**Background**

We run storage for rubber processors and build our own handling equipment. Our two-storey stores need a fixed pallet lift and conveyor line. It takes full pallets from the forklift aisle to the floor above and brings empty ones back. Today trucks use a ramp outdoors.

**Goals**

- Carry steel pallets 1,000 mm wide and 1,200 mm long, on runners along the long sides, 1,500 mm high with their load and 1,300 kg in all.
- Move ten full pallets up and ten empty ones down an hour. A truck bringing a full pallet must not wait for an empty one to clear.
- Hand pallets over no more than 500 mm above either floor.
- The load must not fall if a lifting part breaks.

**Constraints**

- Floor to floor 5,715 mm, slab 215 mm thick, 4,300 mm clear above the upper floor.
- Lift shaft 5,000 mm wide and 3,300 mm deep from the slab's edge. No pit may be dug. The upper slab may take sideways load from the lifting equipment, but not its weight.
- 5,600 mm from aisle to shaft on each floor; open gates may swing into the aisle.
- Mass up to 15,000 kg without pallets.
- 400 V three-phase, 18 kW; dusty indoor air, IP54.
- Guarding to ISO 13857, ending at the building's walls. Guards take 300 N from a person at 1,100 mm height.
- Trucks nudge the front at walking pace.
- Two lines a year.

The maker is a steel fabricator for handling equipment. It has machining, sheet, welding, moulding and finishing shops, and regular suppliers of castings, forgings, gears, drives, controls, plastics and rubber parts.

**Design reasoning**

**What ten pallets an hour asks**

Ten an hour leaves six minutes for each pallet. At 0.2 m/s on rollers and 0.3 m/s in the shaft, a pallet needs about 24 s in, 19 s up and 24 s out, and the carriage 19 s to return. That is under two minutes with the doors, so speed is not the problem.

One lift could do both directions, but full and empty pallets would then share a lane and trucks would wait. I use two equal lifts side by side, each with a roller lane on both floors. Lane centres are 2,140 mm apart, which leaves 20 mm between the lifts' base plates.

**Lifting 5.7 m without a pit**

A scissor lift under a 1.4 m bed gains about 1.07 m a stage at 50 degrees, so it needs six stages. Even with 60 mm arms, these and the 155 mm roller bed stack to 515 mm, over the handover limit.

A carriage between two columns needs less. From the floor up come a 20 mm base, a 100 mm buffer, 42 mm of run-by, a 120 mm bearer and the bed. The roller tops lie at 437.5 mm.

The carriage is estimated at 580 kg, so 1,880 kg hangs on the chains when loaded. Without a counterweight, 1,880 x 9.81 x 0.3 is 5.5 kW before losses. Two such motors would bring the line to 19.5 kW. A counterweight of 25 steel plates and two yokes, about 1,160 kg, leaves 720 kg out of balance, or 7.1 kN.

- **Motor:** 4 kW at 1,450 rpm through 49:1 gives about 1,200 N m. On the 96.4 mm sprocket radius that is 12.4 kN.
- **Brake:** 50 N m x 49 holds 25 kN at the chain.

The counterweight runs behind the carriage, where both chains reach it over one head shaft. Split between the two sides, it would need two shafts and a link between them.

**Two chains and what catches the carriage**

Each lift has two 20B-1 chains of 95 kN. Each carries 9.2 kN, or 18.4 kN if the other parts. Each chain is endless, over the head sprocket and three idlers, one of them on a screw take-up.

A sprung anchor joins each chain to the carriage. Its two M16 rods level the carriage. If the chain goes slack, springs draw the anchor head 30 mm away from a sensor.

Two safety catches of 2,000 kg each grip the guide bars, up or down. A coded tape gives position and speed, and trips them on overspeed or drift. Roller switches open less than 20 mm past each floor, ahead of the buffers.

Each sprocket has its own 70 mm S355 stub in two pillow blocks 220 mm apart. Taking both runs of the chain as pulling straight down, 14.9 kN at mid-span makes a moment of 0.82 kN m. Taking the keyway as a 62.5 mm shaft gives 34 MPa in bending. The 50 mm end inside the reducer, taken as 44.5 mm for its keyway, sees 69 MPa in shear from 1,200 N m. A bought line shaft rated 2,500 N m joins the stubs, so four bearings need not lie in one exact line.

**Masts that stand on the ground**

The columns are 180 x 180 x 5 box, 27 kg/m. An HEA 180 weighs 35.5 kg/m, about 290 kg more over four columns, and twists more easily under guide wheels that press 135 mm off its axis. The upper slab only steadies the columns through slotted ties.

The hardest moment is a pallet rolling on. If its whole weight bears on the first carriage rollers, 635 mm ahead of the chains, 12.75 kN x 0.635 / 1.91 m puts 4.2 kN on each wheel level. Two wheels share it, at 2.1 kN each against a rating of 600 kg. The front bearer, 80 x 120 x 6, then sees about 50 MPa.

**Rollers that cannot skew a pallet**

A motor for each track would need matched speeds. One 1.1 kW gearmotor on a cross shaft feeds both tracks one to one, and short 08B-1 loops pass the drive from roller to roller. The carriage uses the same bed with 0.55 kW. Rollers are 89 mm in diameter at 127 mm pitch, so 18 share a pallet at 72 kg each.

The lane drive is rated at 200 N m. Starting 1,300 kg at 0.5 m/s² with 5% friction takes about 57 N m, before chain losses. Three pallets, as many as fit on a lane, take 172 N m, within the drive's 300 N m peak.

The last roller of each track is different. At rated torque its two chains pull 3.5 kN each and add up to 6.3 kN, outside its bearing. A 20 mm axle would see over 400 MPa, so this roller has a 30 mm axle, at about 140 MPa, and larger bearings.

**Meeting trucks and keeping people out**

The bumper is a 140 x 120 x 5 box beam on four posts, with its own six M16 anchors. Side guides leave 1,030 mm for the 1,000 mm pallet and flare at both ends.

Fence mesh has slots 20 mm wide. A light curtain guards each lane's mouth and, while the shaft door is locked, stops only that lane during loading. On the upper floor a rising stop guards the shaft's edge. A lift has torque only with both its doors bolted.

**Made two at a time**

Two lines a year pay for no tooling. Frames are sawn box section; plates, rails, guards and guides are laser-cut, and folded where needed. Nearly all are S235, and welded frames are coated after welding. The blocks and heads to which the lift chains are bolted are S355. Shafts are turned S355. The entry strips are stainless 304, because pallets scrape them. Thin tubes take rivet nuts for small screws. Rollers, chains, gearmotors, bearings, doors, mesh panels and controls are bought.

**Cables**

The supply comes down a tall duct to one padlockable isolator outside the fence, and on to a drive box behind each lift. A travelling cable feeds each carriage. Lane sensors plug into a remote I/O box. Every mast, lane and carriage has its own earth wire.

**Erection and service**

1. Weld and coat the frames, then fit and run the carriages' roller beds.
2. Set down the carriages a little outward of their places, stand the inner mast sides between them, plumb these and tie them to the slab. Push the carriages in until the guide bars lie between the wheels, then move in, plumb and tie the outer mast sides likewise. Hoist the carriages and pin them at the upper floor, anchor the masts, whose inner anchors lie under the carriages until then, and bring in the counterweights from behind.
3. Add heads and chains, and level the carriages at their anchors.
4. Anchor the bumpers, align the conveyor frames with the carriages and anchor them, then fit their rollers, drives and covers.
5. Fit doors, side guides, fences and wiring, and test every stop and catch under load.

Two bolts pin a carriage at the upper floor for service. The cross shaft lowers 10 mm in its hangers to tighten the primary chains.

**Check against the brief**

- **Pallet and 1,300 kg:** met for chains, drives and lane rollers. The load's top, at 1,937.5 mm, passes 72 mm under the opened doors. The threshold is to be tested: rollers there are 300 mm apart, and if lane and carriage are not level, one pair can briefly take 650 kg a roller against a rating of 500. The pairs on either side of it must be ordered for at least 650 kg a roller, probably with thicker axles on the carriage's side; the lane's last pair already has 30 mm ones.
- **Ten an hour each way, no waiting:** met, under two minutes a cycle on separate lanes.
- **Handover height:** met, 437.5 mm against 500.
- **Broken lifting part:** to be tested. If one chain breaks, the other carries 18.4 kN of its 95; if a shaft or key breaks, the load depends on the catches.
- **Storey and headroom:** met in use; travel is 5,715 mm, and the highest part, a door hood, ends 3,855 mm above the upper floor. Lowering a complete carriage over its guide bars takes about 5,040 mm there, more than the 4,300 mm available, so it must stand in the shaft before its masts do, as in step 2. The model's order of assembly still lowers it from above and must be changed.
- **Shaft:** met, 4,515 of 5,000 mm wide and about 2,960 of 3,300 mm deep with a drive box open. There is no pit, and the weight stands on the ground slab.
- **Aisle to shaft:** met as drawn, 5,010 mm to the slab's edge. The other 590 mm must take the bumpers' and light curtains' move forward and the bollards ahead of them, to be checked once that move is worked out. The right-hand doors' motors reach about 290 mm further, into the shaft, and need openings in its wall.
- **Mass:** about 12,000 kg, an estimate within the limit of 15,000.
- **Supply:** met on 400 V. The motors are rated at 16.5 kW in all, and a lift never runs together with its own doors. With both lifts running that makes 13.5 kW at most, which leaves 4.5 of the 18 kW for losses and controls.
- **IP54:** met by drive boxes, door controllers, I/O and isolator. Missed by the braking resistor, which needs free air and has only a touch guard. It must give way to an enclosed IP54 resistor for the same 1,500 W, which will be larger. Motors, switches, locks and light curtains are to be confirmed on order.
- **ISO 13857:** the mesh meets it, as 20 mm slots need 120 mm to moving parts and the nearest are over 200 mm away. The fences end about 40 mm short of the wall on the left and 100 mm on the right; a strip on each end post must close these gaps. The 160 mm gap under the panels does not stop an arm and must be assessed. A sheet skirt under every panel and gate must close it to 20 mm, with notches for the cables.
- **300 N on guards:** a fence post sees 48 MPa. Its two anchors take about 4 kN each, to be pull-tested. The panels are not shown to hold: in the widest, 1,730 mm, the 20 mm middle rail can see up to 130 N m. Its stress must be worked out from the supplier's tube wall, and the bay needs another post if the rail would yield.
- **Truck nudges:** to be tested. The beam stands only 3 mm clear of the conveyor's lip, and the light curtain posts stand ahead of the bumper, unprotected. The beam must move forward by as much as it gives under a loaded truck, still to be worked out, and the light curtain and pull cords with it, at some cost to the trucks' reach; the gap between curtain posts and fence, already 90 mm, must be closed, and each post needs an anchored steel bollard ahead of it.
- **Two a year:** met without tooling.

Other trade-offs remain. The isolator stops both lifts, the drive boxes start 1,950 mm up and need steps, and the short chain loops have no tensioners. Work from steps risks a fall, so the boxes must come down with their rear ties until they can be reached from the floor.

The model below still shows the line without these changes. All of them must be in it before it is released.

design.py (build123d, millimetres) builds the pieces and their assembly, and ends with product, the parts list, where each made piece names the folder of its shop programs. Its other words: bodies: what moves as one, the first standing still; joins: how the copies of a body hold; joints: a tree, each at 0 in the pose drawn; stops: copies that meet at the end of a range; couples: gears, screws, belts and cables; followers: pushed along until they touch; springs: their two ends; cables: drawn only; order: each copy with the way it comes from, and how far; show: about six seconds of the product at work; stands: false if it is held, hung or bolted down; mounted: what a wall, door or bench holds; slings: cloth or cord fast to two bodies; carries: the load of its use; yearly: how many are made in a year; spec: the ratings, loads, sizes and flows of such a product; drives: what moves each axis; tools: tool points with their payload. Part 1 of 5:

FILE: design.py
"""Two-floor pallet line: four twin-track roller conveyors, two counterweighted chain lifts, roll-up doors and guarding.

x runs across the lanes, y from the forklift aisle to the lift shaft. Walls and the first floor's slab belong to the building.
"""
import math
from collections import defaultdict, namedtuple
from itertools import accumulate

from build123d import *


# Tube sections are (width, height, wall); plates and blocks are (side, other side, thickness).

# ---- Line
LANE_X = 1070  # middle fence to each lane's centre line
RISE = 5715  # one storey, 180 pitches of the lift chain; the upper floor is laid out like the lower
SLAB = 215
PAYLOAD_KG = 1300
PALLET = (1000, 1200, 190)
PALLET_DECK, PALLET_RUNNER, LOAD_H = 70, 90, 1500

# ---- Fasteners and keys
PITCH = {5: 0.8, 6: 1, 8: 1.25, 10: 1.5, 12: 1.75, 16: 2, 20: 2.5}  # ISO 261 coarse
CLEAR = {5: 5.5, 6: 6.6, 8: 9, 10: 11, 12: 13.5, 16: 17.5, 20: 22}  # ISO 273 medium
FLATS = {5: 8, 6: 10, 8: 13, 10: 16, 12: 18, 16: 24, 20: 30}
HEAD_H = {6: 4, 8: 5.3, 10: 6.4, 12: 7.5, 16: 10, 20: 12.5}  # ISO 4017
NUT_H = {5: 4.7, 6: 5.2, 8: 6.8, 10: 8.4, 12: 10.8, 16: 14.8, 20: 18}  # ISO 4032
LOCK_NUT_H = {16: 19.6, 20: 24}  # ISO 7040
WASHERS = {12: (24, 13, 2.5), 16: (30, 17, 3), 20: (37, 21, 3)}  # ISO 7089
COUNTERSINK = 11.2  # ISO 10642 M5
RivetNut = namedtuple("RivetNut", "hole head head_h neck depth thread")  # as set
RIVET_NUTS = {5: RivetNut(7, 7.9, 0.6, 5.6, 9.8, 5.5), 8: RivetNut(11, 16, 1.5, 9, 15.4, 8)}
LUG = 5  # thickness under the M5 screws of sensors, lamps and boxes
SLIP = 0.02  # taken off shafts in bearing units and hubs
Key = namedtuple("Key", "width height length depth hub_depth")  # DIN 6885 A
CROSS_KEY, HEAD_KEY, REDUCER_KEY = Key(8, 7, 32, 4, 3.3), Key(20, 12, 80, 7.5, 4.9), Key(14, 9, 125, 5.5, 3.8)
DRIVE_KEY, COUPLING_KEY = CROSS_KEY._replace(length=90), Key(22, 14, 80, 9, 5.4)
SUPPLY_D, POWER_D, BUS_D, SENSOR_D, CORD_D = 16, 12, 8, 5, 9  # cables

# ---- Chains, ISO 606
Chain = namedtuple("Chain", "pitch roller inner outer plate tooth teeth")
LOOP = Chain(12.7, 8.51, 7.75, 14.4, 11.8, 7.2, 14)  # 08B-1, which runs 4.5 below the covers
HOIST = Chain(31.75, 19.05, 19.56, 36, 26.4, 18.5, 19)  # 20B-1
HOIST_PIN_D, FLANK_ANGLE = 10.2, 25
TOOTH_GAP, TOOTH_TIP = 1.02, 0.35  # in roller diameters: a gap's seat, and a tooth above the pitch circle
LOOP_R, HOIST_R = (chain.pitch / 2 / math.sin(math.pi / chain.teeth) for chain in (LOOP, HOIST))

# ---- Gearmotors: case half height, reach toward the motor and width; hollow shaft; face screws and their square; motor
Gearmotor = namedtuple("Gearmotor", "half reach width bore key screw square motor_d motor_l ratio")
LANE_DRIVE = Gearmotor(75, 135, 120, 30, CROSS_KEY, 8, 70, 170, 230, 33)
BED_DRIVE = Gearmotor(75, 135, 120, 30, CROSS_KEY, 8, 70, 145, 190, 33)
LIFT_DRIVE = Gearmotor(110, 240, 210, 50, REDUCER_KEY, 12, 130, 215, 300, 49)
DOOR_DRIVE = Gearmotor(60, 85, 80, 30, CROSS_KEY, 8, 60, 135, 190, 15)
BRAKE_L, COWL_L, ENCODER = 55, 90, (58, 40)
COLLAR, COLLAR_SCREW = 24, 16  # the hollow shaft's end and its set screw, outside the case
MOTOR_BOX_H = 70  # terminal box or inverter, above the fins

# ---- Roller beds
ROLLER_D, ROLLER_WALL, ROLLER_L = 89, 3, 325
ROLLER_PITCH = 10 * LOOP.pitch
ROLLER_Z, FIRST_ROLLER_Y = 393, 135
DECK_ROLLERS, OPEN_ROLLERS, BED_ROLLERS = 23, 13, 11  # a track
TRACK_X, AXLE_L, AXLE_D, AXLE_TAP = 200, 380, 20, 24
ROLLER_GAP, AXLE_HOLE = 5, 12.5  # inner rail to tube; close holes keep the rollers level and the chains clear of the deck
BEARING_RING, BEARING_W = 28.6, 14  # 6204-2RS
DRIVE_AXLE_D, DRIVE_RING, DRIVE_RING_W, SPROCKET_WEB = 30, 40.3, 16, 5  # each track's last roller, on 6206-2RS
ROWS, SPROCKET_HUB = (343, 367), 42  # along the axle
RAIL_T, RAIL_H, RAIL_Z, OVERHANG = 5, 150, 282, 60
INNER_FLANGE, OUTER_FLANGE, OPEN_FLANGE = 65, 45, 30
OUTER_X = TRACK_X + AXLE_L
DECK_Z, DECK_T, SEAM = RAIL_Z + RAIL_H, 3, 1
COVER_W, DECK_W = 350, 450
DECK_L = DECK_ROLLERS // 2 * ROLLER_PITCH
SLOT_L, SLOT_W, SLOT_R = 345, 50, 12
SLOT_X = TRACK_X + ROLLER_GAP + ROLLER_L / 2
COVER_SCREW_X, DECK_SCREW_X, GUARD_SCREW_X = 155, (185, 607), 600
DECK_SCREW_Y = (-5 * ROLLER_PITCH, 0, 5 * ROLLER_PITCH)
STRIP_SCREW_Y, LIP, LIP_REACH = -40, 25, OVERHANG + 7
GUARD_W = 95
DECK_Y = FIRST_ROLLER_Y + DECK_L
OPEN_Y = FIRST_ROLLER_Y + (DECK_ROLLERS + OPEN_ROLLERS // 2) * ROLLER_PITCH
LEG, LEG_X, LEG_Z, LEG_PLATE = (60, 60, 3), 540, 75, (70, 70, 15)
CROSS_L = 2 * (OUTER_X + OPEN_FLANGE)
DECK_LEGS_Y, OPEN_LEGS_Y = (-1200, 0, 1200), (-450, 450)
FOOT_D, FOOT_H, FOOT_STUD, FOOT_TAB = 80, 35, 80, 65
FISHPLATE, FISHPLATE_ROLLERS = (50, 430, 5), 4  # joins deck frame and open frame under the axle bolts of four rollers

# ---- Cross shaft under each bed's last roller
PRIMARY_C, PRIMARY_ANGLE = 19 * LOOP.pitch, 1.5 * 360 / LOOP.teeth
PRIMARY_TAKE_UP = 10  # the cross shaft is let down in its hangers to tighten the primary chains
SHAFT_BACK = PRIMARY_C * math.sin(math.radians(PRIMARY_ANGLE))
SHAFT_Z = ROLLER_Z - PRIMARY_C * math.cos(math.radians(PRIMARY_ANGLE))
STUB_BAR, STUB_D, STUB_ROOT, STUB_IN = 50, 30, 75, 50  # stubs in a tube, as the mill is too short for a whole shaft
CROSS_TUBE = (70, 10)  # precision tube with an H8 bore, on h9 bar, with a fillet of the wall's height all round
SHOULDER_X = TRACK_X + ROWS[0] - LOOP.tooth / 2
STUB_NECK = (40, 15)  # clears the primary chain beside the sprocket
STUB_X = SHOULDER_X - STUB_NECK[1]
HUB_D, HUB_L, HUB_SCREW = 54, 42, 25
HANGER_X, HANGER_T, HANGER_Y, HANGER_DROP, HANGER_SLOT = 592, 12, (-90, 160), 55, 45
UNIT_BOLTS, UNIT_FLANGE, UNIT_W, UNIT_H, UNIT_RING, UNIT_GRUB = 117, 14, 80, 31, (39.7, 2.1, 40.2), 35.2  # UCFL206
REDUCER_X, TORQUE_REACH, TORQUE_POST_D, TORQUE_POST_HOLE, TORQUE_ARM_T = 650, 125, 40, 30, 8
TORQUE_ARM_X = REDUCER_X - TORQUE_ARM_T  # on the reducer's inner face, next to the bearing
SPROCKET_KEY_X, REDUCER_KEY_X = SHOULDER_X + HUB_L / 2 + 2, REDUCER_X + LANE_DRIVE.width / 2
STOP_CASE, STOP_BLADE, STOP_STROKE, STOP_Y = (140, 70, 420), (100, 20, 300), 190, 4350
STOP_FOOT, STOP_ANCHORS = (160, 320, 12), [(x, y) for x in (-50, 50) for y in (-130, 130)]

# ---- Bumper and side guides
BUMPER_W, BUMPER_H, BUMPER_Y = 1330, 420, -5
BUMPER_BEAM, BUMPER_POST, BUMPER_POSTS_X = (140, 120, 5), (140, 140, 5), (-580, -190, 190, 580)
BUMPER_PLATE, BUMPER_PLATE_Y = (BUMPER_W, 320, 12), 25
BUMPER_ANCHORS = [(x, y) for x in (-600, 0, 600) for y in (-130, 130)]
CAP_T, VENT = 5, 12
GUIDE_T, GUIDE_X, GUIDE_Y, GUIDE_L = 5, 665, -20, 1440
GUIDE_Z, GUIDE_H, GUIDE_TOP, GUIDE_W, GUIDE_FACE, FLARE_L = 442, 138, 70, 150, 50, 170
ARM, ARM_X, ARMS_Y = (120, 60, 4), 815, (130, 660, 1190)
ARM_Z = GUIDE_Z + GUIDE_H - ARM[0] / 2
ARM_FOOT, ARM_ANCHORS, GUSSET = (280, 100, 12), ((-112, -26), (112, 26)), (50, 200, 8)
FOOT_GUSSET, BUMPER_GUSSETS = (35, 130, 8), 104  # at the feet of bumper, fence and light curtain posts

# ---- Guarding
POST, POST_H, POST_FOOT, POST_ANCHORS = (50, 50, 2.5), 2350, (140, 80, 8), ((-50, 0), (50, 0))
RUN_FOOT_REACH = 30  # more foot under the fin of a post in a side run
PLUG_HEAD, PLUG_DEEP, PLUG_TIGHT, PLUG_RIBS = 5, 17, 0.06, (5, 10, 15)
POST_L, POST_FACE = POST_H - PLUG_HEAD - POST_FOOT[2], POST[0] / 2
FENCE_Y, OPENING_X = 25, 1850
NARROW_BAY, FRONT_BAY, GATE_BAY, MIDDLE_BAY, END_BAY, WALL_BAY = 280, 590, 830, 1000, 1200, 1800
LOCK_X = OPENING_X + NARROW_BAY
HINGE_X = LOCK_X + GATE_BAY
MIDDLE_POSTS_Y = [FENCE_Y + y for y in accumulate([MIDDLE_BAY] * 3 + [END_BAY])]
LEFT_POSTS_Y = list(accumulate([MIDDLE_BAY, MIDDLE_BAY, GATE_BAY, WALL_BAY]))  # from the corner post
LEFT_SPLAY = 1.5  # the left fence meets the shaft wall outside the door controller
PANEL_Z, PANEL_H, PANEL_TUBE, PANEL_EDGE, GATE_EDGE = 1250, 2180, 20, 35, 40
WIRE, MESH = 3, (23, 108)  # slots 20 wide at most, to ISO 13857, as the fences stand within an arm's length of the lanes
BANDS_Z, BAND_H, BAND_T = (405, 2110), 24, 2
HINGE_PIN, HINGE_PIN_D, HINGE_EYE, HINGE_EYE_H = (45, 32), 12, 24, BAND_H - 0.5
LOCK_Z, LOCK, HANDLE, LOCK_SCREWS = 1035, (175, 110, 45), (140, 95, 55), 70
LOCK_SHIFT, HANDLE_SHIFT, LEVER_SHIFT, LEVER_L = -53, 112, -25, 135
LOCK_BUTTONS_X, LOCK_STOP_X, LOCK_PLUG_X, LOCK_PLUG = -50, -112, -75, (20, 70)
GATE_STOP_Z, GATE_STOP_T, GATE_SWING = 300, 6, {1: 200, -1: 175}  # the side gate opens until its lever meets the next panel
LOCK_PLATE, LOCK_STRIP, LOCK_BOLTS = (150, 110, 5), (50, 250), 210
BOLT, BOLT_THROW, BOLT_OUT, LEVER_TURN = (90, 40, 12), 32, 20, 90
BOLT_PLAY, KEEPER_PLAY = 0.4, 10  # in the handle, and in the lock
SIGN, SIGN_Z, SIGN_SCREWS = (345, 200, 3), 2010, 160
SIGN_POST_Z, SIGN_POST_L, SIGN_SPACERS_Z, SPACER = 1000, 1580, (1050, 2280), (40, 100, 5)
SPACER_SCREWS, KEY_HOLE = 60, 10
GATE_SIGN, GATE_SIGN_Z, GATE_SIGN_SCREWS, SIGN_WASHER = (215, 125, 3), 1680, 108, (45, 1.5)
CURTAIN_X, CURTAIN_Y = 880, -135  # light curtains
CURTAIN_POST, CURTAIN_POST_H, CURTAIN_FOOT, CURTAIN_ANCHORS = (85, 90, 3), 1690, (110, 170, 8), ((-33, -67), (33, 67))
LIGHT_BAR, LIGHT_BAR_Z, LIGHT_BAR_SCREWS, CABLE_HOLE, CABLE_HOLE_Z = (35, 1350, 45), 925, 1200, 20, 90
LAMP_D, LAMP_OUT, LAMP_Z, LAMP_SCREWS, LAMP_FOOT = 70, 30, 2235, 30, (44, 50, 48)
LAMP_POLE, LAMP_BASE, LAMP_TIER, LAMP_SOUNDER, LAMP_SPIGOT = 175, 115, 52, 90, 20
SENSOR_RAIL_Y, SENSOR_RAIL_L, SENSOR_RAIL_Z = 100, 4200, 1260
RAIL_SLEEVE, RAIL_SLEEVE_HOLE = (10, 8.4, 3 * POST[0]), 10.5  # keeps the bolt from crushing post and rails
PHOTOCELLS_Y, PHOTOCELL_TILT = (750, 2100, 3500), 30
STAND_D, STAND_H, STAND_CLAMP, PHOTOCELL = 12, 180, 110, (65, 30, 55)
STOP_BOX, STOP_BOX_BASE, STOP_BOX_Z, STOP_BOX_SCREWS, BUTTON_STROKE = (68, 68, 53), 27, 1520, 52, 5
ISOLATOR, ISOLATOR_Z, ISOLATOR_SCREWS = (110, 160, 90), 1300, 180
DUCT, DUCT_Y, DUCT_FOOT, DUCT_ANCHORS, DUCT_HOLE, DUCT_HOLE_Z = (100, 100, 3), 4430, (120, 220, 8), ((0, -85), (0, 85)), 50, 300
DUCT_SPIGOT, DUCT_SPIGOT_L, DUCT_GAP = (90, 90, 3), 200, 40  # the head slides in the tall duct, and is drawn up to the slab
IO_BOX, IO_SCREWS = (90, 140, 60), 160
SOCKET, IO_SOCKETS = (15, 12), [(27 * column, 27 * row) for row in range(-2, 3) for column in range(-1, 2)]  # M12
BASKET_WIRE, BASKET_MESH = 4, (50, 100)
RAIL_BASKET, RAIL_BASKET_Z, BASKET_TAB_Z = (80, 50, 3600), 1140, 1210
WALL_X, WALL_BASKET, WALL_BASKET_Y, WALL_BASKET_Z = 2230, (250, 55, 3100), 1450, 1520
DROP_BASKET, DROP_BASKET_Y, DROP_BASKET_Z = (200, 55, 1300), 1620, 80
JUNCTION, JUNCTION_Y, JUNCTION_Z = (100, 160, 60), 4480, 1555
FLOOR_BASKET, FLOOR_BASKET_Y = (150, 55, 4000), 505
PULL_SWITCH, PULL_X, PULL_Y = (80, 60, 110), 340, -220
LEFT_CORD = ((-370, 3280), (-380, 2750), (-330, 2280), (-240, 1890), (-200, 1630), (-260, 1450), (-380, 1390), (-510, 1430))
RIGHT_CORD = ((300, 3290), (290, 2910), (230, 2480), (230, 1900), (290, 1560), (360, 1340))

# ---- Doors
DOOR_Y, DOOR_W, DOOR_OPEN = 4700, 1780, 750
DOOR_GUIDE, DOOR_SLOT = (115, 120, 3), 42
LOW_DOOR_H, TALL_DOOR_H = 3135, 3690  # to the hood's underside
HOOD, HOOD_T = (2100, 260, 165), 2
DRUM_D, DRUM_UP, CURTAIN_T, CURTAIN_HEM, CURTAIN_TURNS = 110, 80, 2, 40, 3
CURTAIN_W = DOOR_W + 20
BAR, BAR_Z, EDGE_H = (DOOR_W + 60, 40, 115), 1385, 125
DRIVE_COVER, DRIVE_COVER_UP, DOOR_SPACER = (245, 300, 590), 255, 35
SILL_H, SILL_D, SILL_T, SILL_ANCHORS_X = 420, 70, 3, (-760, 0, 760)
DOOR_SHUT = SILL_H + EDGE_H - BAR_Z
DOOR_LOCK, DOOR_LOCK_Y, DOOR_BOLT, DOOR_BOLT_THROW = (40, 70, 60), 24, (12, 45), 18  # behind the curtain
DOOR_LOCK_Z = SILL_H + EDGE_H + BAR[2] + DOOR_BOLT[0] / 2 + 3
DOOR_CELL, DOOR_CELL_Y, DOOR_CELL_Z = (24, 50, 15), -41, 590  # looks across the threshold at the pallet's deck
CONTROLLER, CONTROLLER_Z, LEFT_CONTROLLER, RIGHT_CONTROLLER = (340, 420, 180), 1750, (-2330, 4700), (2410, 1350)
CONTROLLER_GLANDS, CONTROLLER_BOARD, BOARD_SCREWS = ((-90, POWER_D), (-30, POWER_D)), (260, 300, 1.6), [(x, y) for x in (-120, 120) for y in (-140, 140)]
CASE_T, LID_H, LID_EDGE, GLAND, GLAND_OUT, BOSS_H, BOSS_TAP = 1.5, 20, 12, (28, 22), 45, 15, 13

# ---- Masts
BED_Y = 5515  # carriage's middle, and the lift chains' front run
MAST_X, MAST_Y, WEIGHT_Y = 930, 5315, 6495
COLUMN = (180, 180, 5)
COLUMN_L, BASE_T = 4200, 20
MAST_H = BASE_T + 2 * COLUMN_L
COLUMN_BASE, COLUMN_BASE_X, COLUMN_ANCHORS = (430, 400, BASE_T), 845, [(x, y) for x in (-120, 180) for y in (-160, 160)]  # plumbed on shims and grouted
REAR_BASE, REAR_ANCHORS = (200, 400, BASE_T), ((-65, 165), (65, 165))
GUIDE_BAR, WEIGHT_BAR = (80, 20), (50, 10)
GUIDE_BARS = 3  # set to a wire on the straightened column; their joints lie clear of its own, and are welded and dressed flush
GUIDE_BAR_L = 2 * COLUMN_L / GUIDE_BARS
END_TIE, SIDE_TIE, SIDE_TIES_Z, REAR_POST = (80, 200, 4), (60, 60, 3), (2100, 4000, 6200), (80, 180, 3)
COLUMN_FRONT_Y, TIE_Y = MAST_Y - COLUMN[1] / 2, MAST_Y + COLUMN[1] / 2
SLAB_EDGE_Y, SLAB_TIE_X, SLAB_TIE, SLAB_TIE_SLOT = DOOR_Y + DOOR_GUIDE[1] / 2, 970, (80, 440, 12), 20  # each column is tied to the upper floor
SLAB_ANGLE, SLAB_ANGLE_L, SLAB_BOLTS_Y, SLAB_ANCHORS, SLAB_ANCHOR_DOWN = (150, 100, 12), 160, (62, 122), 100, 60
SLAB_TIE_Z = RISE - SLAB / 2 + SLAB_ANCHOR_DOWN
REAR_Y = WEIGHT_Y + REAR_POST[1] / 2
REAR_POST_L = COLUMN_L - END_TIE[1]
REAR_TIE, REAR_TIES_Z, TIE_PAD, TIE_BOLTS, SOCKET_HOLE = (120, 50, 5), (1300, 2000, 2600, 5400), (60, 110, 20), 56, 32
IDLER_Z, IDLER_BAR, IDLER_BORE, IDLER_W, IDLER_RING = 125, 50, 40, 46, 52  # above its tie's underside; 6208-2RS
TAKE_UP, TAKE_UP_BOLTS, TAKE_UP_NOSE = 70, ((-150, 0), (150, 0)), 185  # travel, over two pitches; bolts and the pad's rear edge from the idler
TAKE_UP_PLATE, TAKE_UP_PAD, JACK_LUG, JACK_L = (420, 120, 15), (435, 140, 20), (55, 60, 15), 110
IDLER_CLIP, WHEEL_CLIP = (37.5, 1.75, 4.4), (19, 1.2, 2.6)  # DIN 471: groove, thickness, width
BUFFER_D, BUFFER_H, BUFFER_CAP, BUFFER_POST_X, BUFFER_POST_H = 100, 100, (110, 110, 15), 400, 1360
SEAT, SEAT_BOLTS = (180, 250, 15), [(x, y) for x in (-64, 64) for y in (-95, 95)]
HEAD_BEAM, BLOCK_PAD, BLOCKS_X = (120, 160, 6), (90, 40, 280), (680, 900)
BLOCK_H, BLOCK_FOOT, BLOCK_BOLTS, BLOCK_BODY, BLOCK_RING, BLOCK_GRUB = 79.4, (266, 72, 27), 210, 48, (89, -30.2, 44.4), 33  # UCP214
HEAD_Y = BED_Y + HOIST_R
HEAD_BEAM_L = 2 * MAST_X + END_TIE[0]
HEAD_BEAM_Z = MAST_H + 2 * SEAT[2] + HEAD_BEAM[1] / 2
HEAD_Z = HEAD_BEAM_Z + HEAD_BEAM[1] / 2 + BLOCK_PAD[1] + BLOCK_H
HEAD_BAR, HEAD_D, HEAD_ROOT = 80, 70, 130  # each sprocket has a stub of its own in two self-aligning blocks
LINE_TUBE, COUPLING_HUB, COUPLING_FLANGE, COUPLING_GAP = (90, 5), (130, 100), (180, 15), 15  # the floating shaft between the stubs
HEAD_SHOULDER_X = BLOCKS_X[0] + BLOCK_RING[1]
COUPLING_X = HEAD_SHOULDER_X - HEAD_ROOT + COUPLING_HUB[1] / 2
HEAD_END_X, LIFT_REDUCER_X = 950, 975
HEAD_HUB_D, HEAD_HUB_L, HEAD_HUB_SCREW = 120, 90, 28
LIFT_ARM_T, TORQUE_LUG = 12, (120, 15)
ARM_BUSH, ARM_BUSH_FLANGE, ARM_WASHER = (60, 40), (72, 8), (72, 22, 6)  # the torque arm's eye floats on two bushes; DIN 440 washer
ARM_SLEEVE = ARM_BUSH[1], 21, LIFT_ARM_T + 2 * ARM_BUSH_FLANGE[1]
SWITCH, SWITCH_SCREWS, SWITCH_PAD_T = (40, 40, 90), STOP_BOX_SCREWS, 12
LIMIT_X, LIMIT_CASE, PLUNGER_D, PLUNGER_OUT, PLUNGER_STROKE, PLUNGER_ROLLER = 880, (40, 40, 45), 12, 30, 7, (20, 8)
TAPE_X, TAPE = 890, (20, RISE + 300, 0.3)  # code tape on a column's front
PIT_STOP_X, PIT_STOP_Z = 975, 1400  # within reach of the lower door
PARKING_LUG, PARKING_LUG_X, PARKING_SLOT = (80, 140, 20), 860, (54, 34)
DRIVE_BOX, DRIVE_BOX_BOLTS = (800, 700, 250), [(x, y) for x in (-425, 425) for y in (-300, 300)]
BOX_HINGES, KNUCKLE, BOX_GASKET, BOX_DOOR_GAP, SEAL_WASHER = 440, (14, 30), (4, 2), 1.3, (10, 5, 1)
TIE_FACE_Y = REAR_Y + TIE_PAD[2] + REAR_TIE[1]
DRIVE_BOX_Y, DRIVE_BOX_Z = TIE_FACE_Y + RIVET_NUTS[8].head_h, (REAR_TIES_Z[1] + REAR_TIES_Z[2]) / 2
GLAND_PITCH, GLAND_SIZES = 42, (POWER_D, BUS_D, SENSOR_D, SENSOR_D, SUPPLY_D, BUS_D, POWER_D, POWER_D)  # from the middle outward
DRIVE_BOX_GLANDS = sorted((s * (k + 0.5) * GLAND_PITCH, d) for s in (-1, 1) for k, d in enumerate(GLAND_SIZES))
RESISTOR, RESISTOR_SCREWS = (185, 540, 120), 560  # on the top rear tie, in free air; it takes 1.5 kW going down loaded and up empty
TERMINALS, TERMINALS_Y, UNITS_Y = (680, 50, 60), -230, -60  # lower edges
PANEL_SIZES = {"Terminal row": TERMINALS, "Lift inverter": (140, 300, 200), "Main breaker": (72, 90, 75), "Safety contactor": (90, 90, 100),
               "Safety module": (90, 120, 110), "Power supply": (60, 125, 125)}
PANEL_UNITS = [("Terminal row", 0, TERMINALS_Y), ("Lift inverter", -280, UNITS_Y), ("Main breaker", -150, UNITS_Y), ("Safety contactor", -50, UNITS_Y),
               ("Safety contactor", 55, UNITS_Y), ("Safety module", 165, UNITS_Y), ("Power supply", 270, UNITS_Y)]
UNIT_LUGS = 20  # screw centres, more than the case
PANEL_SCREWS = [(x, y + end) for name, x, y in PANEL_UNITS for end in (-UNIT_LUGS / 2, PANEL_SIZES[name][1] + UNIT_LUGS / 2)]

# ---- Carriage and counterweight
UPRIGHT, BEARER, BRACE, SENSOR_POST = (80, 100, 6), (80, 120, 6), (60, 60, 3), (40, 40, 3)
CHEEK_T, PAD, PAD_SCREWS, PAD_PLAY = 15, (90, 100, 15), 56, 2
CHEEK_X = MAST_X - COLUMN[0] / 2 - GUIDE_BAR[0] - PAD_PLAY - PAD[2]  # outer face of the wheel plates
SLING_X = CHEEK_X - CHEEK_T - UPRIGHT[0] / 2
SIDE_BEAM_Y, BRACE_REACH, BRACE_ANGLE = (-620, 400), 350, 30
RUNBY = RAIL_Z - BEARER[1] - BASE_T - BUFFER_H  # from each floor to the buffers
STRIKER = BUFFER_CAP  # closes each upright under its buffer
UPRIGHT_L = HEAD_BEAM_Z - BEARER[1] / 2 - BUFFER_CAP[2] - BUFFER_H - RUNBY - RISE - RAIL_Z - STRIKER[2]
BUFFER_REACH = HEAD_Y - HEAD_BEAM[0] / 2 - MAST_Y
SENSOR_POST_L, SENSOR_POSTS_Y, SENSOR_CAP = 620, (-590, 365), (40, 40, 12)
END_STOP_T, END_STOP_HORN, END_STOP_H, END_STOP_X = 12, 110, 270, 455
STOP_PAD, STOP_PAD_Z = (75, 25), 225  # rubber
WHEEL_D, WHEEL_W, WHEEL_HUB, WHEEL_BORE, WHEEL_PRESS = 150, 50, 60, 20, 0.2  # the tread is pressed against the guide bar
WHEEL_Y, WHEELS_Z = GUIDE_BAR[1] / 2 - WHEEL_PRESS + WHEEL_D / 2, (340, 2250)
PIN_COLLAR, PIN_THREAD, PIN_HOLE, PIN_END = (35, 22), 15.5, 21, 5  # each pin is set to the guide bar within its bolt's hole
LOWER_CHEEK, UPPER_CHEEK = (-125, 125, -120, 290), (-200, 345, -330, 110)  # y and z about the wheels
CATCH, CATCH_UP, CATCH_BOLTS = (210, 140, 75), 190, [(x, y) for x in (-85, 85) for y in (-45, 45)]
VANE, VANE_RAMP, VANE_ANGLE, VANE_PUSH = (160, 100, 5), 30, 30, 5
VANE_Y = COLUMN_FRONT_Y - SWITCH_PAD_T - LIMIT_CASE[2] - PLUNGER_OUT + VANE_PUSH
OVERTRAVEL = 22  # roller to the vane's flat at a landing: the switch opens 15 past the floor, 27 ahead of the buffers
LIMITS_Z = WHEELS_Z[1] - VANE[1] / 2 - OVERTRAVEL, WHEELS_Z[1] + RISE + VANE[1] / 2 + OVERTRAVEL
READER, READER_SCREWS, READER_Y = (50, 70, 40), 90, COLUMN_FRONT_Y - 95
READER_BRACKET = TAPE_X + READER[0] / 2 - CHEEK_X, 130, 5
PARK_Y, PARK_Z, PARK_BOLT_D, PARK_THROW, PARK_HANDLE = TIE_Y + PARKING_LUG[0] / 2, 1250, 30, 45, (12, 90, 27)  # pins the carriage at the upper floor for service
LATCH, LATCH_FLANGE, LATCH_BOLTS, LATCH_PLATE, LATCH_EDGE = (60, 60, 90), (60, 130, 15), 100, (215, 140, CHEEK_T), 35
LINKS_T, LINKS_LUG, LINKS_PLATFORM, LINKS_ACROSS, LINKS_HOLE = 3.5, (84, 57), 19.8, 63.5, 8.4  # ISO 606 K2 attachments for 20B-1
LINKS_HOLES = [(s * LINKS_ACROSS / 2, (k - 1.5) * HOIST.pitch) for s in (-1, 1) for k in range(4)]
LINKS_BLOCK, ANCHOR_HEAD, ANCHOR_HEAD_Y, ANCHOR_BRACKET = (88, 152, 20), (88, 210, 25), 20, (94, 170, 20)
ANCHOR_RODS, ANCHOR_DROP, LONG_NUT_H, SPRING_SEAT = 120, 30, 48, (50, 17, 3)  # DIN 6334 and ISO 7093 M16
ANCHOR_SPRING = 37, 29, LONG_NUT_H  # as fitted
SLACK_Y, SLACK_GAP = BED_Y + 105, 8
CHAIN_X = CHEEK_X + ANCHOR_BRACKET[0] / 2
ANCHOR_Z = HEAD_Z - 208.5 * HOIST.pitch - LINKS_BLOCK[1] / 2  # top of the anchor head, carriage at the lower floor
SLACK_Z = ANCHOR_Z + SLACK_GAP + SWITCH[0] / 2
WEIGHT, WEIGHTS, YOKE_L, ROD_X, ROD_L = (1440, 150, 25), 25, 1670, 560, 760
WEIGHT_Z = BUFFER_POST_H + BUFFER_CAP[2] + BUFFER_H + RUNBY  # underside, carriage at the upper floor
WEIGHT_TOP = (WEIGHTS + 2) * WEIGHT[2]
PAD_SLEEVE, SHOE_SLEEVE = (11, 8.4), (14, 10.5)  # steel sleeves that take the bolts' load off the plastic
CHAIN_WINDOW, SHOE, SHOE_SCREWS, SHOE_PLAY = (46, 34), (105, 140, 20), 110, 2

# ---- Cables
EARTH_LUG, EARTH_BARREL, HANGER_EARTH_Z, BASE_EARTH_Y = (20, 16, 3), (11, 25), 55, 120
GRIP, GROMMET_LIP = (24, 40, 45), (2.5, 2)
LEAD, SPREAD = 70, 20  # straight length at a gland or plug, and distance between neighbours
TRUNK_X, TRUNK_Y, TRUNK_Z, CROSSING_Z = 32, 4600, 90, 75  # between the masts, ahead of the doors, and over a tray's side
FESTOON_X, FESTOON_Y = -860, 6260  # the carriage's travelling cable
SUPPLY_X, SUPPLY_Y = -92, 4570  # on the floor beside the middle fence, to the isolator and back

X, Y, Z = Vector(1, 0, 0), Vector(0, 1, 0), Vector(0, 0, 1)
UP, DOWN = (Align.CENTER, Align.CENTER, Align.MIN), (Align.CENTER, Align.CENTER, Align.MAX)
SIDES = (-1, 1)


# ======== Shared shapes

def at(x=0, y=0, z=0, out=Z, along=None):
    """A place whose z points along out; where out is level, its y points up."""
    along = along or (X if abs(out.Z) > 0.99 else Z.cross(out))
    return Plane((x, y, z), x_dir=along, z_dir=out).location


def pair(distance):
    return [(0, -distance / 2), (0, distance / 2)]


def flat_plate(size, *holes, corner=5):
    """A plate on z = 0; each set of holes is (diameter, places)."""
    with BuildPart() as plate:
        with BuildSketch():
            RectangleRounded(size[0], size[1], corner)
            for d, places in holes:
                with Locations(*places):
                    Circle(d / 2, mode=Mode.SUBTRACT)
        extrude(amount=size[2])
    return plate.part


def box_tube(section, length, holes=(), mitres=(0, 0)):
    """Hollow section up z; each hole is (place, diameter, depth)."""
    w, h, wall = section
    start, end = (Z.rotate(Axis.Y, -angle) for angle in mitres)
    with BuildPart() as tube:
        with BuildSketch(Plane.XY.offset(-w)):
            RectangleRounded(w, h, 2 * wall)
            RectangleRounded(w - 2 * wall, h - 2 * wall, wall, mode=Mode.SUBTRACT)
        extrude(amount=length + 2 * w)
        split(bisect_by=Plane((0, 0, 0), z_dir=start), keep=Keep.TOP)
        split(bisect_by=Plane((0, 0, length), z_dir=end), keep=Keep.BOTTOM)
        for place, d, depth in holes:
            with Locations(place):
                Hole(d / 2, depth)
    return tube.part


def flat_bar(w, h, length, d=0, spacing=0):
    """Solid bar up z, with two holes through its height."""
    with BuildPart() as bar:
        Box(w, h, length, align=UP)
        if d:
            with Locations(*[at(0, h / 2, (length + s * spacing) / 2, Y) for s in SIDES]):
                Hole(d / 2)
    return bar.part


def sleeve(d, bore, length):
    with BuildPart() as ring:
        Cylinder(d / 2, length, align=UP)
        Hole(bore / 2)
    return ring.part


def folded(corners, t):
    """Section of a sheet whose outside runs anticlockwise through the corners; the inside radius is its thickness."""
    points = [Vector(corner) for corner in corners]
    normals = [Z.cross(b - a).normalized() for a, b in zip(points, points[1:])]
    inside = [p + (m + n) * (t / (1 + m.dot(n))) for p, m, n in zip(points, normals[:1] + normals, normals + normals[-1:])]
    with BuildSketch() as section:
        Polygon(*points, *inside[::-1], align=None)
        for bends, radius in ((points, 2 * t), (inside, t)):
            fillet([v for v in section.vertices() if any((Vector(v) - p).length < 0.01 for p in bends[1:-1])], radius)
    return section.sketch


def toothed(chain, bore):
    """A sprocket's outline, with a roller's seat on +x."""
    r = chain.pitch / 2 / math.sin(math.pi / chain.teeth)
    root = (Y * TOOTH_GAP * chain.roller / 2).rotate(Axis.Z, FLANK_ANGLE)
    tip = root + (X * chain.roller).rotate(Axis.Z, FLANK_ANGLE)
    with BuildSketch() as wheel:
        Circle(r + TOOTH_TIP * chain.roller)
        with PolarLocations(r, chain.teeth):
            Circle(root.length, mode=Mode.SUBTRACT)
            Polygon(tip, root, (root.X, -root.Y), (tip.X, -tip.Y), align=None, mode=Mode.SUBTRACT)
        Circle(bore / 2, mode=Mode.SUBTRACT)
    return wheel.sketch


def keyed_bore(d, key):
    with BuildSketch() as bore:
        Circle(d / 2)
        Rectangle(d / 2 + key.hub_depth, key.width, align=(Align.MIN, Align.CENTER))
    return bore.sketch


def stepped_shaft(bar, root, steps, keyways=(), groove=None):
    """Bar below z = 0 and turned steps (diameter, end) above it; keyways (key, diameter, middle) face +x."""
    with BuildPart() as shaft:
        Cylinder(bar / 2, root, align=DOWN)
        for d, end in steps:
            Cylinder(d / 2, end, align=UP)
            chamfer(shaft.edges().sort_by(Axis.Z)[-1], 1)
        for key, d, middle in keyways:
            with BuildSketch(Plane(at(d / 2 - key.depth, 0, middle, X, Z))):
                SlotOverall(key.length, key.width)
            extrude(amount=key.height, mode=Mode.SUBTRACT)
        if groove:
            (d, thickness, _), start = groove
            with BuildSketch(Plane.XY.offset(start)):
                Circle(bar)
                Circle(d / 2, mode=Mode.SUBTRACT)
            extrude(amount=thickness + 0.1, mode=Mode.SUBTRACT)
    return shaft.part


def square(side):
    return [(a * side / 2, b * side / 2) for a in SIDES for b in SIDES]


def lugged_case(size, screws, corner=4):
    """A sensor's or box's case on z = 0, with a screw lug at each end."""
    with BuildPart() as case:
        with BuildSketch():
            RectangleRounded(size[0], size[1], corner)
        extrude(amount=size[2])
        with BuildSketch():
            SlotCenterToCenter(screws, 18, rotation=90)
        extrude(amount=LUG)
        with Locations(*pair(screws)):
            Hole(CLEAR[5] / 2)
    return case.part


# ======== Standard parts

def make_bolt(d, length):
    with BuildPart() as bolt:
        with BuildSketch():
            RegularPolygon(FLATS[d] / 2, 6, major_radius=False)
        extrude(amount=HEAD_H[d])
        Cylinder(d / 2, length, align=DOWN)
    return bolt.part


def make_nut(d, height=None):
    with BuildPart() as nut:
        with BuildSketch():
            RegularPolygon(FLATS[d] / 2, 6, major_radius=False)
            Circle(d / 2, mode=Mode.SUBTRACT)
        extrude(amount=height or NUT_H[d])
    return nut.part


def make_cap_screw(length):
    """ISO 4762 M5."""
    with BuildPart() as screw:
        Cylinder(4.25, 5, align=UP)
        Cylinder(2.5, length, align=DOWN)
        with BuildSketch(Plane.XY.offset(5)):
            RegularPolygon(2, 6, major_radius=False)
        extrude(amount=-2.5, mode=Mode.SUBTRACT)
    return screw.part


def make_deck_screw():
    """ISO 10642 M5 x 10."""
    with BuildPart() as screw:
        Cone(COUNTERSINK / 2 - DECK_T, COUNTERSINK / 2, DECK_T, align=DOWN)
        Cylinder(2.5, 10, align=DOWN)
        with BuildSketch():
            RegularPolygon(1.5, 6, major_radius=False)
        extrude(amount=-1.9, mode=Mode.SUBTRACT)
    return screw.part


def make_lock_nut(d):
    with BuildPart() as nut:
        add(make_nut(d))
        Cylinder(0.45 * FLATS[d], LOCK_NUT_H[d], align=UP)
        Hole(d / 2)
    return nut.part


def make_rivet_nut(d):
    """As set, without its knurl and the fold behind the wall."""
    size = RIVET_NUTS[d]
    with BuildPart() as nut:
        Cylinder(size.head / 2, size.head_h, align=UP)
        Cylinder(size.hole / 2, size.depth, align=DOWN)
        Hole(d / 2)
        Hole(size.neck / 2, size.depth - size.thread)
    return nut.part


def make_grommet(hole, wall):
    lip, t = GROMMET_LIP
    with BuildPart() as grommet:
        with Locations((0, 0, t / 2), (0, 0, -wall - t / 2)):
            Cylinder(hole / 2 + lip, t)
        fillet(grommet.edges(), 0.4 * t)
        Cylinder(hole / 2, wall, align=DOWN)
        Hole(hole / 2 - lip)
    return grommet.part


def make_earth_lug():
    """Right-angle crimp lug for an M8 bolt; its barrel stands at -x."""
    reach, width, t = EARTH_LUG
    with BuildPart() as lug:
        with BuildSketch():
            with Locations((-reach / 2, 0)):
                SlotCenterToCenter(reach, width)
        extrude(amount=t)
        Hole(4.2)
        with Locations((-reach, 0)):
            Cylinder(EARTH_BARREL[0] / 2, EARTH_BARREL[1], align=UP)
    return lug.part


def make_grub_screw(d, length):
    with BuildPart() as screw:
        Cylinder(d / 2, length, align=DOWN)
        with BuildSketch():
            RegularPolygon(d / 4, 6, major_radius=False)
        extrude(amount=-d / 2, mode=Mode.SUBTRACT)
    return screw.part


def make_anchor(d, grip):
    """Stud, washer and nut of a wedge anchor, as far as they stand above the concrete."""
    with BuildPart() as anchor:
        Cylinder(d / 2, grip, align=DOWN)
        Cylinder(d / 2, 1.8 * d, align=UP)
        Cylinder(0.95 * d, 2, align=UP)
        with BuildSketch(Plane.XY.offset(2)):
            RegularPolygon(FLATS[d] / 2, 6, major_radius=False)
        extrude(amount=NUT_H[d])
    return anchor.part


def make_key(key):
    with BuildPart() as part:
        with BuildSketch():
            SlotOverall(key.length, key.width)
        extrude(amount=key.height)
    return part.part


def make_circlip(clip):
    groove, thickness, width = clip
    with BuildPart() as ring:
        with BuildSketch():
            Circle(groove / 2 + width)
            Circle(groove / 2, mode=Mode.SUBTRACT)
            Rectangle(1.3 * width, groove, align=(Align.CENTER, Align.MAX), mode=Mode.SUBTRACT)
        extrude(amount=thickness)
    return ring.part


def make_levelling_foot():
    with BuildPart() as foot:
        with BuildSketch(Plane.XZ):
            Polygon((0, 0), (FOOT_D / 2, 0), (FOOT_D / 2, 5), (15, FOOT_H - 9), (0, FOOT_H - 9), align=None)
        revolve(axis=Axis.Z)
        with BuildSketch():
            RegularPolygon(FLATS[16] / 2, 6, major_radius=False)
        extrude(amount=FOOT_H)
        Cylinder(8, FOOT_H + FOOT_STUD, align=UP)
        with BuildSketch():
            with Locations((0, FOOT_TAB / 2)):
                SlotCenterToCenter(FOOT_TAB, FOOT_D / 2, rotation=90)
        extrude(amount=SILL_T)
        with Locations((0, FOOT_TAB)):
            Hole(CLEAR[12] / 2)
    return foot.part


# ======== Gearmotors: the hollow shaft lies on z, the motor along +x

def motor_plane(drive, offset=0):
    return Plane(at(drive.reach + offset, 0, drive.width / 2, X))


def motor_gland(drive):
    """Where a cable enters the rear of the terminal box."""
    return drive.reach + 0.9 * drive.motor_l, 0, (drive.width + drive.motor_d) / 2 + 0.6 * MOTOR_BOX_H


def make_reducer(drive):
    with BuildPart() as case:
        with BuildSketch():
            with Locations(((drive.reach - drive.half) / 2, 0)):
                RectangleRounded(drive.reach + drive.half, 2 * drive.half, drive.half / 3)
        extrude(amount=drive.width)
        with BuildSketch(motor_plane(drive)):
            Circle(0.48 * drive.motor_d)
        extrude(amount=-12)
        with Locations((0, 0, drive.width / 2)):
            Cylinder(0.85 * drive.half, drive.width / 2, mode=Mode.SUBTRACT)  # oil room
        Hole(0.75 * drive.bore + 0.05)
        with BuildSketch(motor_plane(drive)):
            Circle(drive.motor_d / 14 + 0.05)
        extrude(amount=-drive.reach, mode=Mode.SUBTRACT)
        with Locations(*[(x, y, z) for x, y in square(drive.square) for z in (0, drive.width)]):
            Hole(drive.screw / 2, 2 * drive.screw)
    return case.part


def make_reducer_output(drive, collar=COLLAR):
    with BuildPart() as output:
        Cylinder(0.75 * drive.bore, drive.width + collar, align=UP)
        with Locations((0, 0, drive.width / 2)):
            Cylinder(0.8 * drive.half, drive.width / 4)  # output wheel, without its teeth
        extrude(keyed_bore(drive.bore, drive.key), drive.width + collar, mode=Mode.SUBTRACT)
        with Locations(at(-0.75 * drive.bore, 0, drive.width + COLLAR_SCREW, -X)):
            Hole(3, drive.bore / 2)
    return output.part


def make_stator(drive):
    r = drive.motor_d / 2
    with BuildPart() as stator:
        with BuildSketch(motor_plane(drive)):
            Circle(0.85 * r)
            with PolarLocations(0.9 * r, 24):
                Rectangle(0.2 * r, 4)
        extrude(amount=drive.motor_l)
        with BuildSketch(Plane.XY.offset(drive.width / 2)):
            with Locations((drive.reach + drive.motor_l / 2, 0)):
                RectangleRounded(0.8 * drive.motor_l, 1.3 * r, 10)
        extrude(amount=r + MOTOR_BOX_H)
        with BuildSketch(motor_plane(drive, 20)):
            Circle(r / 2 + 0.4)
        extrude(amount=drive.motor_l - 40, mode=Mode.SUBTRACT)
        with BuildSketch(motor_plane(drive)):
            Circle(drive.motor_d / 14 + 0.05)
        extrude(amount=drive.motor_l, mode=Mode.SUBTRACT)
    return stator.part


def make_rotor(drive):
    pinion = 0.8 * drive.half + 0.5 - drive.reach
    with BuildPart() as rotor:
        with BuildSketch(motor_plane(drive, pinion)):
            Circle(drive.motor_d / 14)
        extrude(amount=drive.motor_l + COWL_L - pinion)
        with BuildSketch(motor_plane(drive, 30)):
            Circle(drive.motor_d / 4)
        extrude(amount=drive.motor_l - 60)
    return rotor.part


def make_brake(drive):
    """Spring brake on the motor's end shield, under the fan cowl."""
    r = drive.motor_d / 2
    with BuildPart() as brake:
        with BuildSketch(motor_plane(drive, drive.motor_l)):
            Circle(r)
        extrude(amount=COWL_L)
        fillet(brake.edges().sort_by(Axis.X)[-1], 10)
        with BuildSketch(motor_plane(drive, drive.motor_l + BRAKE_L)):
            Circle(r - 6)
        extrude(amount=COWL_L - BRAKE_L - 4, mode=Mode.SUBTRACT)
        with BuildSketch(motor_plane(drive, drive.motor_l)):
            Circle(drive.motor_d / 14 + 0.05)
            with PolarLocations(0.72 * r, 12):
                Rectangle(0.22 * r, 8)  # air slots
        extrude(amount=COWL_L, mode=Mode.SUBTRACT)
    return brake.part


def make_encoder(drive):
    with BuildPart() as encoder:
        with BuildSketch(motor_plane(drive, drive.motor_l + COWL_L)):
            Circle(ENCODER[0] / 2)
        extrude(amount=ENCODER[1])
        with BuildSketch(motor_plane(drive, drive.motor_l + COWL_L)):
            Circle(drive.motor_d / 14 + 1)
        extrude(amount=1, mode=Mode.SUBTRACT)
    return encoder.part


def torque_arm(drive, reach, hole, eye, t):
    boss = 0.75 * drive.square + drive.screw
    with BuildPart() as arm:
        with BuildSketch():
            lean = Y.rotate(Axis.Z, -math.degrees(math.asin((boss - eye) / reach)))
            a, b = lean * boss, X * reach + lean * eye
            with BuildLine():
                ThreePointArc(a, (-boss, 0), (a.X, -a.Y))
                Line((a.X, -a.Y), (b.X, -b.Y))
                ThreePointArc((b.X, -b.Y), (reach + eye, 0), b)
                Line(b, a)
            make_face()
            Circle(0.8 * drive.bore, mode=Mode.SUBTRACT)
            with Locations(*square(drive.square)):
                Circle(CLEAR[drive.screw] / 2, mode=Mode.SUBTRACT)
            with Locations((reach, 0)):
                Circle(hole / 2, mode=Mode.SUBTRACT)
        extrude(amount=t)
    return arm.part


# ======== Conveyors

def rollers_y(count):
    return [(k - (count - 1) / 2) * ROLLER_PITCH for k in range(count)]


def bed_length(count):
    return (count - 1) * ROLLER_PITCH + 2 * OVERHANG


def track_rail(count, flange, screws=()):
    """Folded rail along y with the rollers' side on x = 0; it has a top flange where a cover is screwed on."""
    corners = [(flange, RAIL_H), (0, RAIL_H), (0, 0), (flange, 0)]
    with BuildPart() as rail:
        with BuildSketch(Plane.XZ):
            add(folded(corners if screws else corners[1:], RAIL_T))
        extrude(amount=bed_length(count) / 2, both=True)
        with Locations(*[at(0, y, ROLLER_Z - RAIL_Z, -X) for y in rollers_y(count)]):
            Hole(AXLE_HOLE / 2, RAIL_T)
        if screws:
            with Locations(*[(x, y, RAIL_H) for x, y in screws]):
                CounterSinkHole(2.5, CLEAR[5] / 2, RAIL_T, counter_sink_angle=90)  # clears the foot of the screw's head
    return rail.part


def deck_screws_y():
    return [s * DECK_L / 2 + y for s in SIDES for y in DECK_SCREW_Y]


def make_deck_inner_rail():
    return track_rail(DECK_ROLLERS, INNER_FLANGE, [(TRACK_X - x, y) for x in (COVER_SCREW_X, DECK_SCREW_X[0]) for y in deck_screws_y()]
                      + [(TRACK_X - DECK_SCREW_X[0], s * (DECK_L - STRIP_SCREW_Y)) for s in SIDES])


def make_deck_outer_rail():
    return track_rail(DECK_ROLLERS, OUTER_FLANGE, [(DECK_SCREW_X[1] - OUTER_X, y) for y in deck_screws_y() + [s * (DECK_L - STRIP_SCREW_Y) for s in SIDES]])


def make_open_inner_rail():
    return track_rail(OPEN_ROLLERS, OPEN_FLANGE)


def make_open_outer_rail():
    return track_rail(OPEN_ROLLERS, OPEN_FLANGE, [(GUARD_SCREW_X - OUTER_X, y) for y in DECK_SCREW_Y])


def make_bed_inner_rail():
    return track_rail(BED_ROLLERS, OPEN_FLANGE)


def make_bed_outer_rail():
    return track_rail(BED_ROLLERS, OPEN_FLANGE, [(GUARD_SCREW_X - OUTER_X, y) for y in DECK_SCREW_Y])


def deck_sheet(x0, width, length, slots_y, screws):
    """Flat cover from x0 outward, in the lane's own x, with a slot for each roller."""
    with BuildPart() as sheet:
        with BuildSketch():
            with Locations((x0 + width / 2, 0)):
                Rectangle(width, length)
            for y in slots_y:
                with Locations((SLOT_X, y)):
                    RectangleRounded(SLOT_L, SLOT_W, SLOT_R, mode=Mode.SUBTRACT)
        extrude(amount=DECK_T)
        with Locations(*[(x, y, DECK_T) for x, y in screws]):
            CounterSinkHole(CLEAR[5] / 2, COUNTERSINK / 2, DECK_T, counter_sink_angle=90)
    return sheet.part


def lipped_sheet(x0, width, back, screws, slotted=False):
    """Cover with a lip folded down ahead of the rails; the first roller lies at y = 0."""
    with BuildPart() as sheet:
        with BuildSketch(Plane.YZ.offset(x0)):
            add(folded([(back, DECK_T), (-LIP_REACH, DECK_T), (-LIP_REACH, DECK_T - LIP)], DECK_T))
        extrude(amount=width)
        if slotted:
            with BuildSketch():
                with Locations((SLOT_X, 0)):
                    RectangleRounded(SLOT_L, SLOT_W, SLOT_R)
            extrude(amount=DECK_T, mode=Mode.SUBTRACT)
        with Locations(*[(x, y, DECK_T) for x, y in screws]):
            CounterSinkHole(CLEAR[5] / 2, COUNTERSINK / 2, DECK_T, counter_sink_angle=90)
    return sheet.part


def make_slotted_deck():
    return deck_sheet(COVER_W / 2, DECK_W, DECK_L - SEAM, rollers_y(DECK_ROLLERS // 2 + 1), [(x, y) for x in DECK_SCREW_X for y in DECK_SCREW_Y])


def make_rear_centre_cover():
    return deck_sheet(SEAM - COVER_W / 2, COVER_W - 2 * SEAM, DECK_L - SEAM, (), [(s * COVER_SCREW_X, y) for s in SIDES for y in DECK_SCREW_Y])


def make_front_centre_cover():
    return lipped_sheet(SEAM - COVER_W / 2, COVER_W - 2 * SEAM, DECK_L - SEAM / 2, [(s * COVER_SCREW_X, DECK_L / 2 + y) for s in SIDES for y in DECK_SCREW_Y])


def make_entry_strip():
    return lipped_sheet(COVER_W / 2, DECK_W, -SEAM / 2, [(x, STRIP_SCREW_Y) for x in DECK_SCREW_X], slotted=True)


def make_left_entry_strip():
    return mirror(make_entry_strip(), Plane.YZ)


def chain_guard(count):
    return deck_sheet(CROSS_L / 2 - GUARD_W, GUARD_W, bed_length(count), rollers_y(count), [(GUARD_SCREW_X, y) for y in DECK_SCREW_Y])


def make_lane_chain_guard():
    return chain_guard(OPEN_ROLLERS)


def make_bed_chain_guard():
    return chain_guard(BED_ROLLERS)


def make_fishplate():
    return flat_plate(FISHPLATE, (AXLE_HOLE, [(0, y) for y in rollers_y(FISHPLATE_ROLLERS)]))


def make_cross_member():
    return box_tube(LEG, CROSS_L)


def make_leg():
    return box_tube(LEG, RAIL_Z - LEG[1] - LEG_Z)


def make_leg_plate():
    return flat_plate(LEG_PLATE, (16, [(0, 0)]))


def make_hanger():
    """Carries a bearing unit under the outer rail; the cross shaft comes up through its slot."""
    with BuildPart() as hanger:
        with BuildSketch():
            with Locations((HANGER_Y[0], -HANGER_DROP)):
                RectangleRounded(HANGER_Y[1] - HANGER_Y[0], HANGER_DROP + RAIL_Z - SHAFT_Z, 5, align=Align.MIN)
            with Locations((0, -HANGER_DROP / 2)):
                SlotCenterToCenter(HANGER_DROP, HANGER_SLOT, rotation=90, mode=Mode.SUBTRACT)
            with Locations(*[(s * UNIT_BOLTS / 2, -PRIMARY_TAKE_UP / 2) for s in SIDES]):
                SlotCenterToCenter(PRIMARY_TAKE_UP, CLEAR[12], rotation=90, mode=Mode.SUBTRACT)
            with Locations((TORQUE_REACH, HANGER_EARTH_Z)):
                Circle(4, mode=Mode.SUBTRACT)
        extrude(amount=HANGER_T)
    return hanger.part


def make_hanger_tie():
    """Joins the hangers in line with the torque post, and takes its bending moment off the rails."""
    return box_tube(LEG, 2 * HANGER_X)

def make_torque_post():
    length = TORQUE_ARM_X - HANGER_X - HANGER_T
    with BuildPart() as post:
        Cylinder(TORQUE_POST_D / 2, length, align=UP)
        with Locations((0, 0, length)):
            Hole(6, AXLE_TAP)
            Hole(5.1, TORQUE_POST_HOLE)
    return post.part


def make_torque_arm():
    return torque_arm(LANE_DRIVE, TORQUE_REACH, CLEAR[12], 24, TORQUE_ARM_T)


def make_roller():
    """Tube, bearing housings and welded double sprocket; z = 0 is the axle's inner end. The tooth gaps are drawn with flat roots."""
    r, bore, end, gap = ROLLER_D / 2, BEARING_RING / 2 + 0.05, ROLLER_GAP + ROLLER_L, TOOTH_GAP * LOOP.roller
    with BuildPart() as roller:
        with BuildSketch(Plane.XZ):
            Polygon((bore, ROLLER_GAP), (r, ROLLER_GAP), (r, end), (SPROCKET_HUB / 2, end), (SPROCKET_HUB / 2, ROWS[1]), (bore, ROWS[1]), (bore, end - BEARING_W),
                    (r - ROLLER_WALL, end - BEARING_W), (r - ROLLER_WALL, ROLLER_GAP + BEARING_W), (bore, ROLLER_GAP + BEARING_W), align=None)
        revolve(axis=Axis.Z)
        with BuildSketch(*[Plane.XY.offset(row - LOOP.tooth / 2) for row in ROWS]):
            Circle(LOOP_R + TOOTH_TIP * LOOP.roller)
            Circle(bore, mode=Mode.SUBTRACT)
            with PolarLocations(LOOP_R, LOOP.teeth, 90):
                Trapezoid(gap / math.tan(math.radians(45 - FLANK_ANGLE / 2)), gap, 90 - FLANK_ANGLE, rotation=90, mode=Mode.SUBTRACT)
        extrude(amount=LOOP.tooth)
    return roller.part


def bearing_seats(width, web):
    """The middles of a roller's two bearings; web lies between the outer one and the sprocket."""
    return (0, 0, ROLLER_GAP + width / 2), (0, 0, ROLLER_GAP + ROLLER_L - web - width / 2)


def make_drive_roller():
    """A track's last roller, which its two chains pull the same way: like the others outside, with larger bearings."""
    with BuildPart() as roller:
        add(make_roller())
        with Locations(*bearing_seats(DRIVE_RING_W, SPROCKET_WEB)):
            Cylinder(ROLLER_D / 2 - ROLLER_WALL, DRIVE_RING_W)
            Cylinder(DRIVE_RING / 2 + 0.05, DRIVE_RING_W + 1, mode=Mode.SUBTRACT)
        Hole(DRIVE_AXLE_D / 2 + 1)
    return roller.part


def make_roller_axle(d=AXLE_D, ring=BEARING_RING, width=BEARING_W, web=0):
    """Fixed axle with the inner rings of its two bearings."""
    with BuildPart() as axle:
        Cylinder(d / 2, AXLE_L, align=UP)
        chamfer(axle.edges().filter_by(GeomType.CIRCLE), 1)
        with Locations(*bearing_seats(width, web)):
            Cylinder(ring / 2, width)
        with Locations((0, 0, 0), (0, 0, AXLE_L)):
            Hole(6, AXLE_TAP)
    return axle.part


def make_chain_loop(centres):
    """08B-1 round two equal sprockets on x.

    Each side's plates are drawn as one band and each straight run as a bar; of the rollers on a sprocket only the middle two are drawn.
    """
    seated = [X * x + (X * s * LOOP_R).rotate(Axis.Z, side * 180 / LOOP.teeth) for x, s in ((0, -1), (centres, 1)) for side in SIDES]
    with BuildPart() as loop:
        with BuildSketch(Plane.XY.offset(-LOOP.outer / 2), Plane.XY.offset(LOOP.inner / 2)):
            with Locations((centres / 2, 0)):
                SlotCenterToCenter(centres, 2 * LOOP_R + LOOP.plate)
                SlotCenterToCenter(centres, 2 * LOOP_R - LOOP.plate, mode=Mode.SUBTRACT)
        extrude(amount=(LOOP.outer - LOOP.inner) / 2)
        with Locations(*seated):
            Cylinder(LOOP.roller / 2, LOOP.inner)
        with Locations(*[(centres / 2, s * LOOP_R) for s in SIDES]):
            Box(centres - 4 * LOOP.pitch, LOOP.roller, LOOP.inner)
    return loop.part


def make_drive_sprocket():
    with BuildPart() as sprocket:
        with BuildSketch():
            add(toothed(LOOP, STUB_D))
        extrude(amount=LOOP.tooth)
        Cylinder(SPROCKET_HUB / 2, HUB_L, align=UP)
        with Locations((0, 0, HUB_L)):
            Cylinder(HUB_D / 2, HUB_L - LOOP.outer, align=DOWN)
        extrude(keyed_bore(STUB_D, CROSS_KEY), HUB_L, mode=Mode.SUBTRACT)
        with Locations(at(-HUB_D / 2, 0, HUB_SCREW, -X)):
            Hole(3, HUB_D / 2)
    return sprocket.part


def make_cross_tube():
    return sleeve(CROSS_TUBE[0], CROSS_TUBE[0] - 2 * CROSS_TUBE[1], 2 * (STUB_X - STUB_ROOT + STUB_IN))


IDLE_STUB = dict(bar=STUB_BAR, root=STUB_ROOT, steps=[STUB_NECK, (STUB_D - SLIP, REDUCER_X - STUB_X)], keyways=[(CROSS_KEY, STUB_D, SPROCKET_KEY_X - STUB_X)])
DRIVE_STUB = dict(bar=STUB_BAR, root=STUB_ROOT, steps=[STUB_NECK, (STUB_D - SLIP, REDUCER_X + LANE_DRIVE.width + COLLAR - STUB_X)],
                  keyways=IDLE_STUB["keyways"] + [(DRIVE_KEY, STUB_D, REDUCER_KEY_X - STUB_X)])


def make_idle_stub():
    return stepped_shaft(**IDLE_STUB)


def make_drive_stub():
    return stepped_shaft(**DRIVE_STUB)


def make_flange_bearing():
    """Oval housing with the insert's outer ring and seals."""
    with BuildPart() as housing:
        with BuildSketch():
            Polygon((-UNIT_BOLTS / 2 - 6, -14), (0, -UNIT_W / 2 + 1), (UNIT_BOLTS / 2 + 6, -14), (UNIT_BOLTS / 2 + 6, 14), (0, UNIT_W / 2 - 1), (-UNIT_BOLTS / 2 - 6, 14))
            with GridLocations(UNIT_BOLTS, 0, 2, 1):
                Circle(15.5)
                Circle(8, mode=Mode.SUBTRACT)
        extrude(amount=UNIT_FLANGE)
        Cylinder(UNIT_W / 2, UNIT_H, align=UP)
        Hole(UNIT_RING[0] / 2 + 0.05)
    return housing.part


def make_inner_ring(ring, bore, grub, grub_z):
    d, start, end = ring
    with BuildPart() as part:
        with Locations((0, 0, start)):
            Cylinder(d / 2, end - start, align=UP)
        Hole(bore / 2)
        with Locations(at(0, -d / 2, grub_z, -Y)):
            Hole(grub / 2, d / 2)
    return part.part


def make_pallet_stop():
    w, d, h = STOP_CASE
    with BuildPart() as case:
        Box(w, d, h, align=UP)
        add(flat_plate(STOP_FOOT, (CLEAR[10], STOP_ANCHORS)))
        with Locations((0, 0, h)):
            Box(STOP_BLADE[0] + 0.4, STOP_BLADE[1] + 0.4, STOP_BLADE[2], align=DOWN, mode=Mode.SUBTRACT)
    return case.part


def make_stop_blade():
    with BuildPart() as blade:
        Box(*STOP_BLADE, align=DOWN)
        chamfer(blade.edges().filter_by(Axis.Y).group_by(Axis.Z)[-1], 15)
    return blade.part


# ======== Bumper and side guides

def make_bumper_plate():
    return flat_plate(BUMPER_PLATE, (CLEAR[16], BUMPER_ANCHORS), (VENT, [(x, BUMPER_Y - BUMPER_PLATE_Y) for x in BUMPER_POSTS_X]))


def make_bumper_post():
    return box_tube(BUMPER_POST, BUMPER_H - BUMPER_BEAM[1] - BUMPER_PLATE[2])


def make_bumper_beam():
    length = BUMPER_W - 2 * CAP_T
    return box_tube(BUMPER_BEAM, length, [(at(0, -BUMPER_BEAM[1] / 2, length / 2 + x, -Y), VENT, BUMPER_BEAM[2]) for x in BUMPER_POSTS_X[1:3]])
